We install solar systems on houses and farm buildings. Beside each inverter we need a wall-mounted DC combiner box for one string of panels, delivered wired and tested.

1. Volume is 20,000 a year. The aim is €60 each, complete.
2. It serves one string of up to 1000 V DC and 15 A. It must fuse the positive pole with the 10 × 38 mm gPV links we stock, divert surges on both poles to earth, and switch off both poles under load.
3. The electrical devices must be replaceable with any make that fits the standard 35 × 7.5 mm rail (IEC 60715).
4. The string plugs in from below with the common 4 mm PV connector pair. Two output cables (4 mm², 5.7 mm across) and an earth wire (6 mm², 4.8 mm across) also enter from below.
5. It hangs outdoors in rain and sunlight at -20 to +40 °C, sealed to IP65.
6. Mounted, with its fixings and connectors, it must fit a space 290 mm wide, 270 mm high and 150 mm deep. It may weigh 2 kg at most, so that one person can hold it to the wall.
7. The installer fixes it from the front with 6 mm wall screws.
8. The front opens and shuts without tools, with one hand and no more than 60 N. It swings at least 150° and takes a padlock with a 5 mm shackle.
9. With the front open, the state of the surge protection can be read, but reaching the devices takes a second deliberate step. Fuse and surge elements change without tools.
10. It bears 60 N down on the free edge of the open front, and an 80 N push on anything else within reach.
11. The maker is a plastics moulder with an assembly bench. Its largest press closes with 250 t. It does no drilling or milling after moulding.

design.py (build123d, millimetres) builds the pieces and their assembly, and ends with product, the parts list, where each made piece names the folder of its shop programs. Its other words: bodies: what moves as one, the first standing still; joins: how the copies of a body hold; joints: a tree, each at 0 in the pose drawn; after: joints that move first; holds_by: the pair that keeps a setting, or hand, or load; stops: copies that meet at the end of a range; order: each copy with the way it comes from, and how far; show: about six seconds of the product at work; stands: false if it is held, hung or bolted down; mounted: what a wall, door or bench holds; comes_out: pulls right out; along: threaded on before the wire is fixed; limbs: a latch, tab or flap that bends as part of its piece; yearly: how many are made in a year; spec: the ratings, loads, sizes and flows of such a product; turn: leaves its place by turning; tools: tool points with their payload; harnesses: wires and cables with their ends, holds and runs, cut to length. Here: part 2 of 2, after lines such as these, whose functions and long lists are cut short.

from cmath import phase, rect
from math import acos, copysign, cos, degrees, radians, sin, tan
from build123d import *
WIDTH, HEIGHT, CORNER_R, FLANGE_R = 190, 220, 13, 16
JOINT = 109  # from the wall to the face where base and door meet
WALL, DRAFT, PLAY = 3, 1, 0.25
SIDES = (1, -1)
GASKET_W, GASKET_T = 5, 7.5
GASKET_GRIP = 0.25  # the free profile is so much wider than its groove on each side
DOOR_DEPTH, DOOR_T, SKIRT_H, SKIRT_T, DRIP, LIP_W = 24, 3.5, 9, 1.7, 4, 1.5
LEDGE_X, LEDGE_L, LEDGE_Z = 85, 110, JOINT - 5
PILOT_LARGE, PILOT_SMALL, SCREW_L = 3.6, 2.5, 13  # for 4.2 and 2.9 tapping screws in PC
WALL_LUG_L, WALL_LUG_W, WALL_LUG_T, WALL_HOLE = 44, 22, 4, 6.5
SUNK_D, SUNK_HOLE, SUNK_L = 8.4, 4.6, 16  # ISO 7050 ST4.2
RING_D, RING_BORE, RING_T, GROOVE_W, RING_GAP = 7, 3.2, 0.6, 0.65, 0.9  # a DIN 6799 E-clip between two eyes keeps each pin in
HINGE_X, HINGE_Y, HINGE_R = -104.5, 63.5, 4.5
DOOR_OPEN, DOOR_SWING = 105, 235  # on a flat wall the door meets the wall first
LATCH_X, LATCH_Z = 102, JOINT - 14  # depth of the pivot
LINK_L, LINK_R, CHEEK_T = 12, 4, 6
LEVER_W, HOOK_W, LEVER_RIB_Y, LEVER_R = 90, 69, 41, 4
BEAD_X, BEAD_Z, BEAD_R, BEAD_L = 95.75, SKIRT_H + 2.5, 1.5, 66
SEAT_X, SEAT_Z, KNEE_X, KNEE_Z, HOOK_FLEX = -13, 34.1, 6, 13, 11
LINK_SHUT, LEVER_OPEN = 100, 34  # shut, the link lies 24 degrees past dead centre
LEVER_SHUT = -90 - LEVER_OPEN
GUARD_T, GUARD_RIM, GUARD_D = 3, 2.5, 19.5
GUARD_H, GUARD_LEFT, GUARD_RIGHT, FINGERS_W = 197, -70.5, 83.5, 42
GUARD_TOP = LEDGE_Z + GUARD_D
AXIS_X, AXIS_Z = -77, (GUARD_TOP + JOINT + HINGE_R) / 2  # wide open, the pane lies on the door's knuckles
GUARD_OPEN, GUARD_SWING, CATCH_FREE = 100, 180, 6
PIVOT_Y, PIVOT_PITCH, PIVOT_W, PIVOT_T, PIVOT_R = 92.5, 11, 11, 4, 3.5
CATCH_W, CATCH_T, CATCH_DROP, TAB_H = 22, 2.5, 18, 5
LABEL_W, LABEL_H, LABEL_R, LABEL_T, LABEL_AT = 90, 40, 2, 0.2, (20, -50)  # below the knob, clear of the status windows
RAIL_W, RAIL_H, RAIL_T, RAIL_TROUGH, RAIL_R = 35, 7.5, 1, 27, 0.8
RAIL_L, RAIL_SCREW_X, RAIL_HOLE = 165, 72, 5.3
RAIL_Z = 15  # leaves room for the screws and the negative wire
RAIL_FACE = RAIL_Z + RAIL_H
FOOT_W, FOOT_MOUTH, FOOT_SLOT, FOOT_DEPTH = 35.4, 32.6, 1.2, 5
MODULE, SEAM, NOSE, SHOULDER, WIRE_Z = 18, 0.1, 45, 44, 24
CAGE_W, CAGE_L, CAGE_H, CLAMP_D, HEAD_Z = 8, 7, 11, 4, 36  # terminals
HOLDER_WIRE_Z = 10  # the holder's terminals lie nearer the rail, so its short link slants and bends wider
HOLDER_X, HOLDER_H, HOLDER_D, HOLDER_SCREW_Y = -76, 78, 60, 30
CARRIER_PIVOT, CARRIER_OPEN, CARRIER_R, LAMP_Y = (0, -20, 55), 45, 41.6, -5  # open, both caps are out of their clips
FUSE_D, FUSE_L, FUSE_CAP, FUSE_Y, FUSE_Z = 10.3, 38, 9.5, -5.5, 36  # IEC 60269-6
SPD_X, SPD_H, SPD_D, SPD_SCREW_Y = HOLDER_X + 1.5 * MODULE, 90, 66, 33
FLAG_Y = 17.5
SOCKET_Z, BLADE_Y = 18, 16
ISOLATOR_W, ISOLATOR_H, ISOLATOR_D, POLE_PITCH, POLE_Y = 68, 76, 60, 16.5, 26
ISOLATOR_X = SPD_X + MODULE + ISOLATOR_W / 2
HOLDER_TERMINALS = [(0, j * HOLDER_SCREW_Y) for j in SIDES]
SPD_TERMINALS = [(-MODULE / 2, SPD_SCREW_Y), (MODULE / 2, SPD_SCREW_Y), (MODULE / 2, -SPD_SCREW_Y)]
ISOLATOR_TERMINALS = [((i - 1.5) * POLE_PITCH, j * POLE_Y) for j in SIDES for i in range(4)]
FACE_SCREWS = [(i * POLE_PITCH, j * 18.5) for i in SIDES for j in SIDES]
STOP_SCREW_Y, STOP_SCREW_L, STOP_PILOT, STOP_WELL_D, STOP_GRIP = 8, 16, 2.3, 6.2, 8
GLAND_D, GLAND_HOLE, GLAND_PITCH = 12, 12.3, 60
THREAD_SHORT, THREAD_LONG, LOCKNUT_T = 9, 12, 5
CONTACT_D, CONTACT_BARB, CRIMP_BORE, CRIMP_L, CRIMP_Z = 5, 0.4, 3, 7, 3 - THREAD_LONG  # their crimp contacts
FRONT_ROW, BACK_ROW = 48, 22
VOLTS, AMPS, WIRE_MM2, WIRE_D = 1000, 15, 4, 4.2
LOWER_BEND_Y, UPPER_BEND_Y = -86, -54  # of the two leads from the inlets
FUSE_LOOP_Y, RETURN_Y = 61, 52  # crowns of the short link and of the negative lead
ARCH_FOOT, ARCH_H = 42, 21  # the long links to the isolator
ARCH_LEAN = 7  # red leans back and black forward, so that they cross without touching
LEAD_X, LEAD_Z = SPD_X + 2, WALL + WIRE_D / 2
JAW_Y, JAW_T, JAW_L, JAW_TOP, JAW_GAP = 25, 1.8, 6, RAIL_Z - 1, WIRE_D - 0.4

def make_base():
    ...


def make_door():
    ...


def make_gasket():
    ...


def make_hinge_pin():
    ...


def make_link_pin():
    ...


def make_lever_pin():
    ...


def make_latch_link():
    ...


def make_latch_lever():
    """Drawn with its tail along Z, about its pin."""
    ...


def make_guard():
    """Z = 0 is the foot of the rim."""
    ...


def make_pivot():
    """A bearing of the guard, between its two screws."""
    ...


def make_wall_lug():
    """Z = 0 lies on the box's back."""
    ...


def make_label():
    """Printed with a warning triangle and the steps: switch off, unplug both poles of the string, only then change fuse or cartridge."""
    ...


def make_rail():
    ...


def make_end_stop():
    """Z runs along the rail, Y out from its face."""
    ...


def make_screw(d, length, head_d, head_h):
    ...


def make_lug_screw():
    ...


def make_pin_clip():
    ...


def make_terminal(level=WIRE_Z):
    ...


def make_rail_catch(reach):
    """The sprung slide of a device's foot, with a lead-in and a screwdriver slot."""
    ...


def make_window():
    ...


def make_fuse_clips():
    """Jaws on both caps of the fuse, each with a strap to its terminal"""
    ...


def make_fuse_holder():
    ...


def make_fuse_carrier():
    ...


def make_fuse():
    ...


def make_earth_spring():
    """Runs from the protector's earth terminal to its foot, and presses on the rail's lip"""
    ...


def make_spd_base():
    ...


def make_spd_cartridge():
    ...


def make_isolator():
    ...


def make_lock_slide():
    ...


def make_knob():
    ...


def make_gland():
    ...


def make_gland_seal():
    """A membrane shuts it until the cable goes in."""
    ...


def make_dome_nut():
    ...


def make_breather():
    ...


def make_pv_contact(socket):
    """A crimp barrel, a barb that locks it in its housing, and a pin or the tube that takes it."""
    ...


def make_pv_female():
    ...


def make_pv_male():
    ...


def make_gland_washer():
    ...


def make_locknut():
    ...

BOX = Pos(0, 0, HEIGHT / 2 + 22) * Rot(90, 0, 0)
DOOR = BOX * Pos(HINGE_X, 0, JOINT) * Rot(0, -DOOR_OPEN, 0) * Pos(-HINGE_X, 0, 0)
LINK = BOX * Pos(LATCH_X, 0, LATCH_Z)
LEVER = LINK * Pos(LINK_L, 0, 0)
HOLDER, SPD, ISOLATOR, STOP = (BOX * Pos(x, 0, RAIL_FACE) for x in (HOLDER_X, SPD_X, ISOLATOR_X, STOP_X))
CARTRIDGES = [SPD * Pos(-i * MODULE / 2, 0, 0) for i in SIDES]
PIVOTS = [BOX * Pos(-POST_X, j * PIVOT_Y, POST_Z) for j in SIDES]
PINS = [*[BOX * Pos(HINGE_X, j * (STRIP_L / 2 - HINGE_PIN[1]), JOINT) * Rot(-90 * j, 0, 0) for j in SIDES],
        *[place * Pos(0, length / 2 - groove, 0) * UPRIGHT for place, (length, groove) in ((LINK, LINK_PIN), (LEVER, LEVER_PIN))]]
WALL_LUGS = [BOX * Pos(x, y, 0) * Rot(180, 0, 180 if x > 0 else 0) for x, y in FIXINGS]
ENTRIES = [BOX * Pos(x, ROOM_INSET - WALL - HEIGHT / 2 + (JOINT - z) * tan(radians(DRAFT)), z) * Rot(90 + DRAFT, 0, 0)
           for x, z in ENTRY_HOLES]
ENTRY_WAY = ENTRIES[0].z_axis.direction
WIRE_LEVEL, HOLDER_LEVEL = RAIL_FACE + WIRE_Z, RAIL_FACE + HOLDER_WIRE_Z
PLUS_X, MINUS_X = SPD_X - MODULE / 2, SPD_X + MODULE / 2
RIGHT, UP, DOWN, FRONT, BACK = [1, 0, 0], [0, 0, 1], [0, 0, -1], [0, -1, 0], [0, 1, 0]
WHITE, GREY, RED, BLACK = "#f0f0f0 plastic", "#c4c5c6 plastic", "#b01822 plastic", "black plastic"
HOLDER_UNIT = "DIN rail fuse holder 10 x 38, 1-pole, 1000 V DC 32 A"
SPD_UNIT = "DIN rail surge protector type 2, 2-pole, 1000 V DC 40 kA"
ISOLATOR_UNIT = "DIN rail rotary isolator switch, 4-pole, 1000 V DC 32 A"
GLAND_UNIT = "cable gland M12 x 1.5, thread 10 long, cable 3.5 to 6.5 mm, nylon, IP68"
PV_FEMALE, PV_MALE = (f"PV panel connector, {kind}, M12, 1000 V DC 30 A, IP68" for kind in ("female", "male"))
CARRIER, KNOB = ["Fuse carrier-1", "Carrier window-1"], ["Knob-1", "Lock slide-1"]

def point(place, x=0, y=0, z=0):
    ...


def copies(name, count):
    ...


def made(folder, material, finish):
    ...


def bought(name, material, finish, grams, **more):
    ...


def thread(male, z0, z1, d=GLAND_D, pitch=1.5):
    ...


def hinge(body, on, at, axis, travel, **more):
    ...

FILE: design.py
def hooked(link):
    """The latch's joints with the link at this angle and the hook sprung over the door's bead; points are Z + iX."""
    bead = complex(JOINT + BEAD_Z - LATCH_Z, BEAD_X - LATCH_X) - rect(LINK_L, radians(90 + link))
    knee = complex(KNEE_Z, KNEE_X)
    arm = complex(SEAT_Z, SEAT_X) - knee
    bend = acos((abs(bead) ** 2 - abs(knee) ** 2 - abs(arm) ** 2) / abs(2 * knee * arm))
    flex = max(phase(knee / arm) - bend, 0)
    return {"link": link, "lever": degrees(phase(bead / (knee + arm * rect(1, flex)))) - link - LEVER_OPEN, "hook": degrees(flex)}


def put(names, way, travel):
    return {"put": names, "from": way, "travel": travel}


def clip_on(names):
    """Hooked over the rail's upper lip, then swung in until the catch clicks."""
    return {**put(names, FRONT, JOINT), "turn": {"at": point(BOX, 0, RAIL_W / 2 + 0.6, RAIL_Z + RAIL_T), "axis": RIGHT, "angle": -14}}


def wire(net, start, end, colour):
    return [net, f"{start}.1", f"{end}.1", f"{WIRE_MM2} mm2 {colour} flex {VOLTS} V", AMPS]


def run(start, length, corners, end):
    """A free length of wire, bent by hand round these corners in the box."""
    return {"via": [start, length, *[point(BOX, *at) for at in corners], end], "dressed": True}


def arch(x0, pole, lean):
    """Corners of a half ellipse from the protector's top to a pole of the isolator."""
    half = (ISOLATOR_X + pole[0] - x0) / 2
    return [(x0 + half * (1 - cos(a)), ARCH_FOOT + ARCH_H * sin(a), WIRE_LEVEL + lean * sin(a) ** 2)
            for a in map(radians, range(15, 180, 15))]


def crimp(pole, entry):
    """The connector's own contact, crimped on the wire and clicked into its housing from inside the box."""
    return {"on": f"{pole} inlet-1", "drawn": f"{pole} contact-1", "by": "MC4", "at": point(entry, z=CRIMP_Z), "out": -ENTRY_WAY}


def ferrule(terminal, device, at, level=WIRE_Z, kind="ferrule"):
    """An insulated ferrule, screwed down once the row is clamped on the rail."""
    x, y = at
    return {"on": terminal, "by": kind, "at": point(device, x, y + copysign(CAGE_L / 2, y), level),
            "out": UP if y > 0 else DOWN, "after": "Stop screw-1"}


if __name__ == "__main__":
    terminal, window = make_terminal(), make_window()
    assembly = Compound(children=[
        BOX * make_base(),  # Base-1
        DOOR * make_door(),  # Door-1
        DOOR * make_gasket(),  # Gasket-1
        *[place * make_wall_lug() for place in WALL_LUGS],  # Wall lug
        *[place * Pos(0, 0, WALL_LUG_T) * make_lug_screw() for place in WALL_LUGS],  # Lug screw
        *[place * make_hinge_pin() for place in PINS[:2]],  # Hinge pin
        LINK * make_latch_link(),  # Latch link-1
        PINS[2] * make_link_pin(),  # Link pin-1
        LEVER * Rot(0, LEVER_OPEN, 0) * make_latch_lever(),  # Latch lever-1
        PINS[3] * make_lever_pin(),  # Lever pin-1
        *[Pos(point(place)) * Pos(0, 0, -RING_T / 2) * Rot(0, 0, 90) * make_pin_clip() for place in PINS],  # Pin clip
        BOX * Pos(0, 0, LEDGE_Z) * make_guard(),  # Guard-1
        BOX * Pos(*LABEL_AT, GUARD_TOP) * make_label(),  # Warning label-1
        *[place * make_pivot() for place in PIVOTS],  # Pivot
        *[place * Pos(0, k * PIVOT_PITCH / 2, PIVOT_T) * make_screw(2.9, SCREW_L, 5.5, 2.4) for place in PIVOTS for k in SIDES],  # Pivot screw
        BOX * Pos(0, 0, RAIL_Z) * make_rail(),  # Rail-1
        *[BOX * Pos(i * RAIL_SCREW_X, 0, RAIL_Z + RAIL_T) * make_screw(4.2, SCREW_L, 8, 3.5) for i in SIDES],  # Rail screw
        STOP * Pos(0, 0, FOOT_SLOT - RAIL_T) * Plane.YZ.location * make_end_stop(),  # End stop-1
        STOP * Pos(0, STOP_SCREW_Y, RAIL_T - RAIL_H + STOP_SCREW_L) * make_screw(2.9, STOP_SCREW_L, 5.5, 2.4),  # Stop screw-1
        HOLDER * make_fuse_holder(),  # Fuse holder-1
        HOLDER * make_rail_catch(HOLDER_H / 2 + 2),  # Holder catch-1
        *[HOLDER * Pos(at) * make_terminal(HOLDER_WIRE_Z) for at in HOLDER_TERMINALS],  # Holder terminal
        HOLDER * make_fuse_clips(),  # Fuse clips-1
        HOLDER * make_fuse_carrier(),  # Fuse carrier-1
        HOLDER * Pos(0, LAMP_Y, HOLDER_D) * window,  # Carrier window-1
        HOLDER * Pos(0, FUSE_Y, FUSE_Z) * make_fuse(),  # Fuse link-1
        SPD * make_spd_base(),  # Surge protector-1
        SPD * Pos(-MODULE / 2, 0, 0) * make_rail_catch(SPD_H / 2),  # Protector catch-1
        *[SPD * Pos(at) * terminal for at in SPD_TERMINALS],  # Protector terminal
        SPD * Pos(MODULE / 2, 0, 0) * make_earth_spring(),  # Earth spring-1
        *[place * make_spd_cartridge() for place in CARTRIDGES],  # Surge cartridge
        *[place * Pos(0, FLAG_Y, SPD_D) * window for place in CARTRIDGES],  # Status window
        ISOLATOR * make_isolator(),  # Isolator-1
        ISOLATOR * make_rail_catch(ISOLATOR_H / 2 + 2),  # Isolator catch-1
        *[ISOLATOR * Pos(at) * terminal for at in ISOLATOR_TERMINALS],  # Isolator terminal
        *[ISOLATOR * Pos(*at, ISOLATOR_D - 2.5) * make_screw(2.5, 7, 5, 2) for at in FACE_SCREWS],  # Face screw
        ISOLATOR * Pos(0, 0, ISOLATOR_D) * make_knob(),  # Knob-1
        ISOLATOR * Pos(0, 0, ISOLATOR_D) * make_lock_slide(),  # Lock slide-1
        ENTRIES[0] * make_pv_male(),  # Plus inlet-1
        ENTRIES[0] * make_pv_contact(False),  # Plus contact-1
        ENTRIES[1] * make_pv_female(),  # Minus inlet-1
        ENTRIES[1] * make_pv_contact(True),  # Minus contact-1
        *[place * make_gland() for place in ENTRIES[2:5]],  # Outlet gland
        *[place * make_gland_seal() for place in ENTRIES[2:5]],  # Outlet seal
        *[place * make_dome_nut() for place in ENTRIES[2:5]],  # Dome nut
        ENTRIES[5] * make_breather(),  # Breather-1
        *[place * make_gland_washer() for place in ENTRIES],  # Gland washer
        *[place * make_locknut() for place in ENTRIES],  # Locknut
    ])

product = {
    "name": "Single-string 1000 V DC PV combiner box",
    "yearly": 20000,
    "pieces": {  # the white PC is a UV-stabilised grade
        "Base": made("base", "PC V0", WHITE),
        "Door": made("door", "PC V0", WHITE),
        "Wall lug": made("wall_lug", "stainless steel 304", "stainless steel"),
        "Hinge pin": made("hinge_pin", "stainless steel 304", "stainless steel"),
        "Latch link": made("latch_link", "PC V0", WHITE),
        "Link pin": made("link_pin", "stainless steel 304", "stainless steel"),
        "Latch lever": made("latch_lever", "PC V0", WHITE),
        "Lever pin": made("lever_pin", "stainless steel 304", "stainless steel"),
        "Guard": made("guard", "PC V0", "clear"),
        "Warning label": made("warning_label", "PVC", "#ece43c plastic"),
        "Pivot": made("pivot", "PC V0", "clear"),
        "Rail": made("rail", "steel DC01", "#b8935a zinc"),
        "End stop": made("end_stop", "PA6 V0", "#8c8d8f plastic"),
        "Gasket": bought(f"soft closed-cell EPDM sponge profile {GASKET_W + 2 * GASKET_GRIP} x {GASKET_T}, cut and joined", "foam", "black rubber", 5),
        "Pivot screw": {"bought": f"TAPPING 2.9x{SCREW_L}"},
        "Rail screw": {"bought": f"TAPPING 4.2x{SCREW_L}"},
        "Stop screw": {"bought": f"TAPPING 2.9x{STOP_SCREW_L}"},
        "Lug screw": bought(f"countersunk tapping screw ST4.2 x {SUNK_L}, A2", "stainless steel 304", "stainless steel", 1.3,
                            threads=thread(True, -WALL_LUG_T, -SUNK_L, 4.2, -1.4)),
        "Pin clip": {"bought": f"DIN6799 {RING_BORE}", "material": "stainless spring steel 301", "finish": "stainless steel"},
        "Fuse holder": bought(HOLDER_UNIT, "PA6-GF30 V0", GREY, 30),
        "Holder catch": bought(HOLDER_UNIT, "PA6 V0", RED, 1),
        "Holder terminal": bought(HOLDER_UNIT, "brass C260", "nickel", 5),  # every terminal is a cage and a screw
        "Fuse clips": bought(HOLDER_UNIT, "phosphor bronze", "copper", 2.5, flexible=True),  # two clips, which only the fuse connects
        "Fuse carrier": bought(HOLDER_UNIT, "PA6-GF30 V0", GREY, 8),
        "Carrier window": bought(HOLDER_UNIT, "PC V0", "#2c2c2e plastic", 0.1),
        "Fuse link": bought("fuse link 10 x 38 gPV 1000 V DC 20 A 20 kA", "porcelain", "white ceramic", 8),  # its caps are plated copper
        "Surge protector": bought(SPD_UNIT, "PA6-GF30 V0", GREY, 90),
        "Protector catch": bought(SPD_UNIT, "PA6 V0", RED, 1),
        "Protector terminal": bought(SPD_UNIT, "brass C260", "nickel", 5),
        "Earth spring": bought(SPD_UNIT, "phosphor bronze", "tin", 2, flexible=True),
        "Surge cartridge": bought(SPD_UNIT, "PA6-GF30 V0", GREY, 55),
        "Status window": bought(SPD_UNIT, "PC V0", "#1f7a34 plastic", 0.1),
        "Isolator": bought(ISOLATOR_UNIT, "PA6-GF30 V0", GREY, 220),
        "Isolator catch": bought(ISOLATOR_UNIT, "PA6 V0", RED, 1),
        "Isolator terminal": bought(ISOLATOR_UNIT, "brass C260", "nickel", 5),
        "Face screw": bought(ISOLATOR_UNIT, "zinc steel", "zinc steel", 0.3, threads=thread(True, 0, -7, 2.5, -1)),
        "Knob": bought(ISOLATOR_UNIT, "PA6 V0", "#2e2d31 plastic", 12),
        "Lock slide": bought(ISOLATOR_UNIT, "PA6 V0", "#772f5c plastic", 1.5),
        "Plus inlet": bought(PV_MALE, "PC V0", BLACK, 5, threads=thread(True, 1, -THREAD_LONG)),
        "Plus contact": bought(PV_MALE, "copper", "tin", 2),
        "Minus inlet": bought(PV_FEMALE, "PC V0", BLACK, 4, threads=thread(True, 1, -THREAD_LONG)),
        "Minus contact": bought(PV_FEMALE, "copper", "tin", 2),
        "Outlet gland": bought(GLAND_UNIT, "PA6", BLACK, 2, threads=thread(True, 1, -THREAD_SHORT) + thread(True, 5, 14)),
        "Outlet seal": bought(GLAND_UNIT, "rubber EPDM", "black rubber", 0.5),
        "Dome nut": bought(GLAND_UNIT, "PA6", BLACK, 1.3, threads=thread(False, 7.5, 16.5)),
        "Breather": bought("membrane vent plug M12 x 1.5, nylon, IP68", "PA6", BLACK, 2, threads=thread(True, 1, -THREAD_SHORT)),
        "Gland washer": bought("sealing washer 12 x 17, EPDM", "rubber EPDM", "black rubber", 0.2),
        "Locknut": bought("locknut M12 x 1.5, nylon", "PA6", BLACK, 1, threads=thread(False, -WALL, -WALL - LOCKNUT_T)),
    },
    "bodies": {
        "box": ["Base-1"],
        "door": ["Door-1", "Gasket-1"],
        "link": ["Latch link-1", "Lever pin-1", "Pin clip-4"],
        "lever": ["Latch lever-1"],
        "guard": ["Guard-1", "Warning label-1"],
        "carrier": CARRIER,
        "fuse": ["Fuse link-1"],
        **{f"cartridge {n}": [f"Surge cartridge-{n}", f"Status window-{n}"] for n in (1, 2)},
        "knob": KNOB,
        **{f"lug {n}": [name] for n, name in enumerate(copies("Wall lug", 4), 1)},
    },
    "joins": [
        ["Gasket-1", "Door-1", "press"],  # laid dry into a groove that narrows, its joint at the bottom
        ["Warning label-1", "Guard-1", "glue"],  # self-adhesive
        ["End stop-1", "Rail-1", "snap"],
        *[[f"{pole} contact-1", f"{pole} inlet-1", "snap"] for pole in ("Plus", "Minus")],
        # The catches slide on springs inside their units, and a screwdriver draws them back
        *[[catch, "Rail-1", "snap"] for catch in ("Holder catch-1", "Protector catch-1", "Isolator catch-1")],
    ],
    "joints": [
        # Open, door, link and lever swing freely; latched, the sprung hook holds all three, with the link past centre
        hinge("door", "box", point(BOX, HINGE_X, 0, JOINT), UP, [DOOR_OPEN - DOOR_SWING, DOOR_OPEN], holds_by="hand"),
        # How far link and lever can swing depends on each other and on the door
        hinge("link", "box", point(LINK), UP, [-60, LINK_SHUT], holds_by="hand"),
        hinge("lever", "link", point(LEVER), UP, [LEVER_SHUT, 0], after={"link": LINK_SHUT}, holds_by="hand"),
        # The catch holds the guard only when shut; the wall presses it aside for the first few degrees
        hinge("guard", "box", point(BOX, AXIS_X, 0, AXIS_Z), DOWN, [0, GUARD_SWING],
              after={"door": DOOR_OPEN - GUARD_SWING, "catch": CATCH_FREE}, holds_by=["Guard-1", "Base-1"]),
        # It is the clips' grip on the fuse that keeps the carrier shut
        hinge("carrier", "box", point(HOLDER, *CARRIER_PIVOT), RIGHT, [0, CARRIER_OPEN], after={"guard": GUARD_OPEN}, holds_by=["Fuse carrier-1", "Fuse holder-1"]),
        hinge("knob", "box", point(ISOLATOR, z=ISOLATOR_D), BACK, [0, 90], after={"guard": GUARD_OPEN}, holds_by=["Knob-1", "Isolator-1"]),
        {"name": "fuse", "type": "slide", "on": "carrier", "moves": "fuse", "at": point(HOLDER, 0, FUSE_Y, FUSE_Z), "axis": UP,
         "range": [0, 30], "comes_out": True, "holds_by": ["Fuse link-1", "Fuse clips-1"],  # the clips hold it only when shut
         "after": {"guard": GUARD_OPEN, "carrier": CARRIER_OPEN}},
        *[{"name": f"cartridge {n}", "type": "slide", "on": "box", "moves": f"cartridge {n}", "at": point(place, z=SOCKET_Z), "axis": FRONT,
           "range": [0, 40], "comes_out": True, "holds_by": [f"Surge cartridge-{n}", "Surge protector-1"],
           "after": {"guard": GUARD_OPEN}} for n, place in enumerate(CARTRIDGES, 1)],
        *[{"name": f"lug {n}", "type": "hinge", "on": "box", "moves": f"lug {n}", "at": point(place), "axis": BACK,
           "holds_by": [f"Wall lug-{n}", "Base-1"]} for n, place in enumerate(WALL_LUGS, 1)],
    ],
    "stops": [
        {"joint": "door", "at": DOOR_OPEN, "between": ["Door-1", "Base-1"]},
        {"joint": "link", "at": LINK_SHUT, "between": ["Latch link-1", "Base-1"]},
        {"joint": "lever", "at": LEVER_SHUT, "between": ["Latch lever-1", "Base-1"]},
        *[{"joint": "guard", "at": end, "between": ["Guard-1", "Base-1"]} for end in (0, GUARD_SWING)],
    ],
    "limbs": [
        {"name": "catch", "of": "Guard-1", "at": point(BOX, GUARD_RIGHT - CATCH_T / 2, 0, GUARD_TOP - 5), "axis": UP, "range": [0, CATCH_FREE],
         "box": [[GUARD_RIGHT - 5, -CATCH_W / 2 - 0.5, -2 * CATCH_DROP], [LEDGE_X + 1, CATCH_W / 2 + 0.5, GUARD_D - 5]]},
        {"name": "hook", "of": "Latch lever-1", "at": point(LEVER * Rot(0, LEVER_OPEN, 0), KNEE_X, 0, KNEE_Z), "axis": UP, "range": [0, HOOK_FLEX],
         "box": [[-20, -LEVER_W, KNEE_Z], [10, LEVER_W, 45]]},
    ],
    # The installer wires the output from the isolator's two outer poles, each of which breaks two gaps, through the right glands,
    # and the earth through the middle gland to the protector, which bonds the rail
    "harnesses": [
        {"name": "Plus lead", "after": "Plus contact-1",
         "ends": {"inlet": crimp("Plus", ENTRIES[0]),
                  "fuse": ferrule("Holder terminal-2", HOLDER, HOLDER_TERMINALS[1], HOLDER_WIRE_Z)},
         "runs": [run("inlet", 63, [(-GLAND_PITCH, LOWER_BEND_Y, FRONT_ROW), (HOLDER_X, UPPER_BEND_Y, HOLDER_LEVEL)], "fuse")],
         "wires": [wire("PV+", "inlet", "fuse", "red")]},
        # At the protector, each pole's two wires share one twin ferrule, 2 x 4 mm2, so that its clamp takes a single end
        {"name": "Plus links", "after": "Stop screw-1",
         "ends": {"fuse": ferrule("Holder terminal-1", HOLDER, HOLDER_TERMINALS[0], HOLDER_WIRE_Z),
                  "protector twin": ferrule("Protector terminal-1", SPD, SPD_TERMINALS[0], kind="ferrule twin"),
                  "isolator": ferrule("Isolator terminal-1", ISOLATOR, ISOLATOR_TERMINALS[0])},
         "runs": [run("fuse", 55, [(HOLDER_X, FUSE_LOOP_Y, HOLDER_LEVEL), (PLUS_X, FUSE_LOOP_Y, WIRE_LEVEL)], "protector twin"),
                  run("protector twin", 71, arch(PLUS_X, ISOLATOR_TERMINALS[0], -ARCH_LEAN), "isolator")],
         "wires": [wire("FUSED+", "fuse", "protector twin", "red"), wire("FUSED+", "protector twin", "isolator", "red")]},
        {"name": "Minus lead", "after": "Minus contact-1",  # laid in its jaws before the rail covers it
         "ends": {"inlet": crimp("Minus", ENTRIES[1]),
                  "protector twin": ferrule("Protector terminal-2", SPD, SPD_TERMINALS[1], kind="ferrule twin"),
                  "isolator": ferrule("Isolator terminal-4", ISOLATOR, ISOLATOR_TERMINALS[3])},
         "holds": {name: {"by": "Base-1", "at": point(BOX, LEAD_X, j * JAW_Y, LEAD_Z), "along": UP}
                   for name, j in zip(("upper jaws", "lower jaws"), SIDES)},
         "runs": [run("inlet", 76, [(-GLAND_PITCH, LOWER_BEND_Y, BACK_ROW), (LEAD_X, UPPER_BEND_Y, LEAD_Z)], "lower jaws"),
                  run("lower jaws", 2 * JAW_Y, [], "upper jaws"),
                  run("upper jaws", 69, [(LEAD_X + 2, RETURN_Y, LEAD_Z), (MINUS_X, RETURN_Y, WIRE_LEVEL)], "protector twin"),
                  run("protector twin", 96, arch(MINUS_X, ISOLATOR_TERMINALS[3], ARCH_LEAN), "isolator")],
         "wires": [wire("PV-", "inlet", "protector twin", "black"), wire("PV-", "protector twin", "isolator", "black")]},
    ],
    "order": [
        {"put": ["Base-1"]},
        put(copies("Wall lug", 4), BACK, 20),
        put(copies("Lug screw", 4), BACK, 30),
        put(copies("Gland washer", 6), ENTRY_WAY, 30),
        put(["Plus inlet-1", "Minus inlet-1"], ENTRY_WAY, 30),
        *[put([f"Outlet gland-{n}", f"Outlet seal-{n}", f"Dome nut-{n}"], ENTRY_WAY, 30) for n in (1, 2, 3)],
        put(["Breather-1"], ENTRY_WAY, 30),
        {"put": copies("Locknut", 6), "path": [-20 * ENTRY_WAY, [0, -JOINT, 0]]},
        *[{"put": [f"{pole} contact-1"], "path": [-40 * ENTRY_WAY, [0, -JOINT, 0]]} for pole in ("Minus", "Plus")],  # each on its lead
        put(["Rail-1"], FRONT, 120),
        put(copies("Rail screw", 2), FRONT, 120),
        # The carrier comes hinged in its holder, and is tipped open to take the fuse
        {"group": "carrier", "steps": [{"put": CARRIER}, put(["Fuse link-1"], UP, 50)]},
        clip_on(["Fuse holder-1", "Holder catch-1", "Fuse clips-1"] + copies("Holder terminal", 2)),
        {**put(["@carrier"], FRONT, 70), "turn": {"at": point(HOLDER, *CARRIER_PIVOT), "axis": RIGHT, "angle": CARRIER_OPEN}},
        clip_on(["Surge protector-1", "Protector catch-1", "Earth spring-1"] + copies("Protector terminal", 3)),
        *[put([f"Surge cartridge-{n}", f"Status window-{n}"], FRONT, 90) for n in (1, 2)],
        clip_on(["Isolator-1", "Isolator catch-1"] + KNOB + copies("Isolator terminal", 8) + copies("Face screw", 4)),
        clip_on(["End stop-1"]),
        put(["Stop screw-1"], FRONT, 120),
        {"group": "guard", "steps": [{"put": ["Guard-1"]}, put(["Warning label-1"], FRONT, 20),
                                     put(["Pivot-1"], UP, 30), put(["Pivot-2"], DOWN, 30)]},
        put(["@guard"], FRONT, 50),
        put(copies("Pivot screw", 4), FRONT, 30),
        {"group": "door", "steps": [{"put": ["Door-1"]}, put(["Gasket-1"], -DOOR.z_axis.direction, 30)]},
        put(["@door"], FRONT, 30),
        put(["Hinge pin-1"], UP, 90),
        put(["Hinge pin-2"], DOWN, 90),
        put(copies("Pin clip", 2), FRONT, 30),
        {"group": "latch", "steps": [{"put": ["Latch link-1"]}, put(["Latch lever-1"], RIGHT, 30), put(["Lever pin-1"], UP, 80),
                                     put(["Pin clip-4"], FRONT, 30)]},
        put(["@latch"], RIGHT, 30),
        put(["Link pin-1"], UP, 140),
        put(["Pin clip-3"], FRONT, 30),
    ],
    "show": [
        {"move": {"catch": CATCH_FREE}, "seconds": 0.1},
        {"move": {"guard": 12}, "seconds": 0.2},
        {"move": {"guard": GUARD_OPEN, "catch": 0, **{f"lug {n + 1}": 180 for n in range(4)}}, "seconds": 0.8},
        {"move": {"carrier": CARRIER_OPEN}, "seconds": 0.5},
        {"move": {"carrier": 0}, "seconds": 0.5},
        {"move": {"knob": 90}, "seconds": 0.7},
        {"move": {"guard": 12, "catch": CATCH_FREE}, "seconds": 0.6},
        {"move": {"guard": 0}, "seconds": 0.2},
        {"move": {"catch": 0}, "seconds": 0.1},
        {"move": {"door": DOOR_OPEN}, "seconds": 1.2},
        {"move": hooked(20), "seconds": 0.4},
        *[{"move": hooked(link), "seconds": 0.07, "steady": True} for link in range(40, LINK_SHUT + 1, 5)],
    ],
    "stands": False,
    "mounted": copies("Wall lug", 4),
    "spec": {
        "volts": VOLTS, "amps": AMPS, "hz": 0, "ka": 20, "watts_lost": 6, "ip": "IP65", "grams": 1750,
        "loads": [  # a hand on the open door and on the guard, a screwdriver on a terminal
            {"on": "Door-1", "newtons": 100, "way": DOWN, "at": point(DOOR, WIDTH / 2 - 15, HEIGHT / 2, SKIRT_H / 2)},
            {"on": "Guard-1", "newtons": 100, "way": BACK, "at": point(BOX, z=GUARD_TOP)},
            {"on": "Rail-1", "newtons": 100, "way": BACK, "at": point(BOX, z=RAIL_FACE)},
        ],
        "mates": [
            ["Rail-1", "DIN rail"],
            *[[name, "DIN foot", point(place), FRONT] for name, place in (("Fuse holder-1", HOLDER), ("Surge protector-1", SPD))],
            *[[name, "DIN foot"] for name in ("Isolator-1", "End stop-1")],
            ["Fuse link-1", "fuse 10x38"], ["Fuse clips-1", "holder 10x38", point(HOLDER, 0, FUSE_Y, FUSE_Z), UP],
            ["Plus inlet-1", "PV male"], ["Minus inlet-1", "PV female"],
            ["Outlet gland-1", "gland M12"], ["Base-1", "gland hole M12", point(ENTRIES[2]), DOWN],
        ],
        # With the isolator off and the string unplugged from both inlets, the guard is opened and a cartridge pulls out
        "swap": {"pull": FRONT, "grip": "Surge cartridge-1", "release": "catch", "live": False, "tools": False},
    },
}
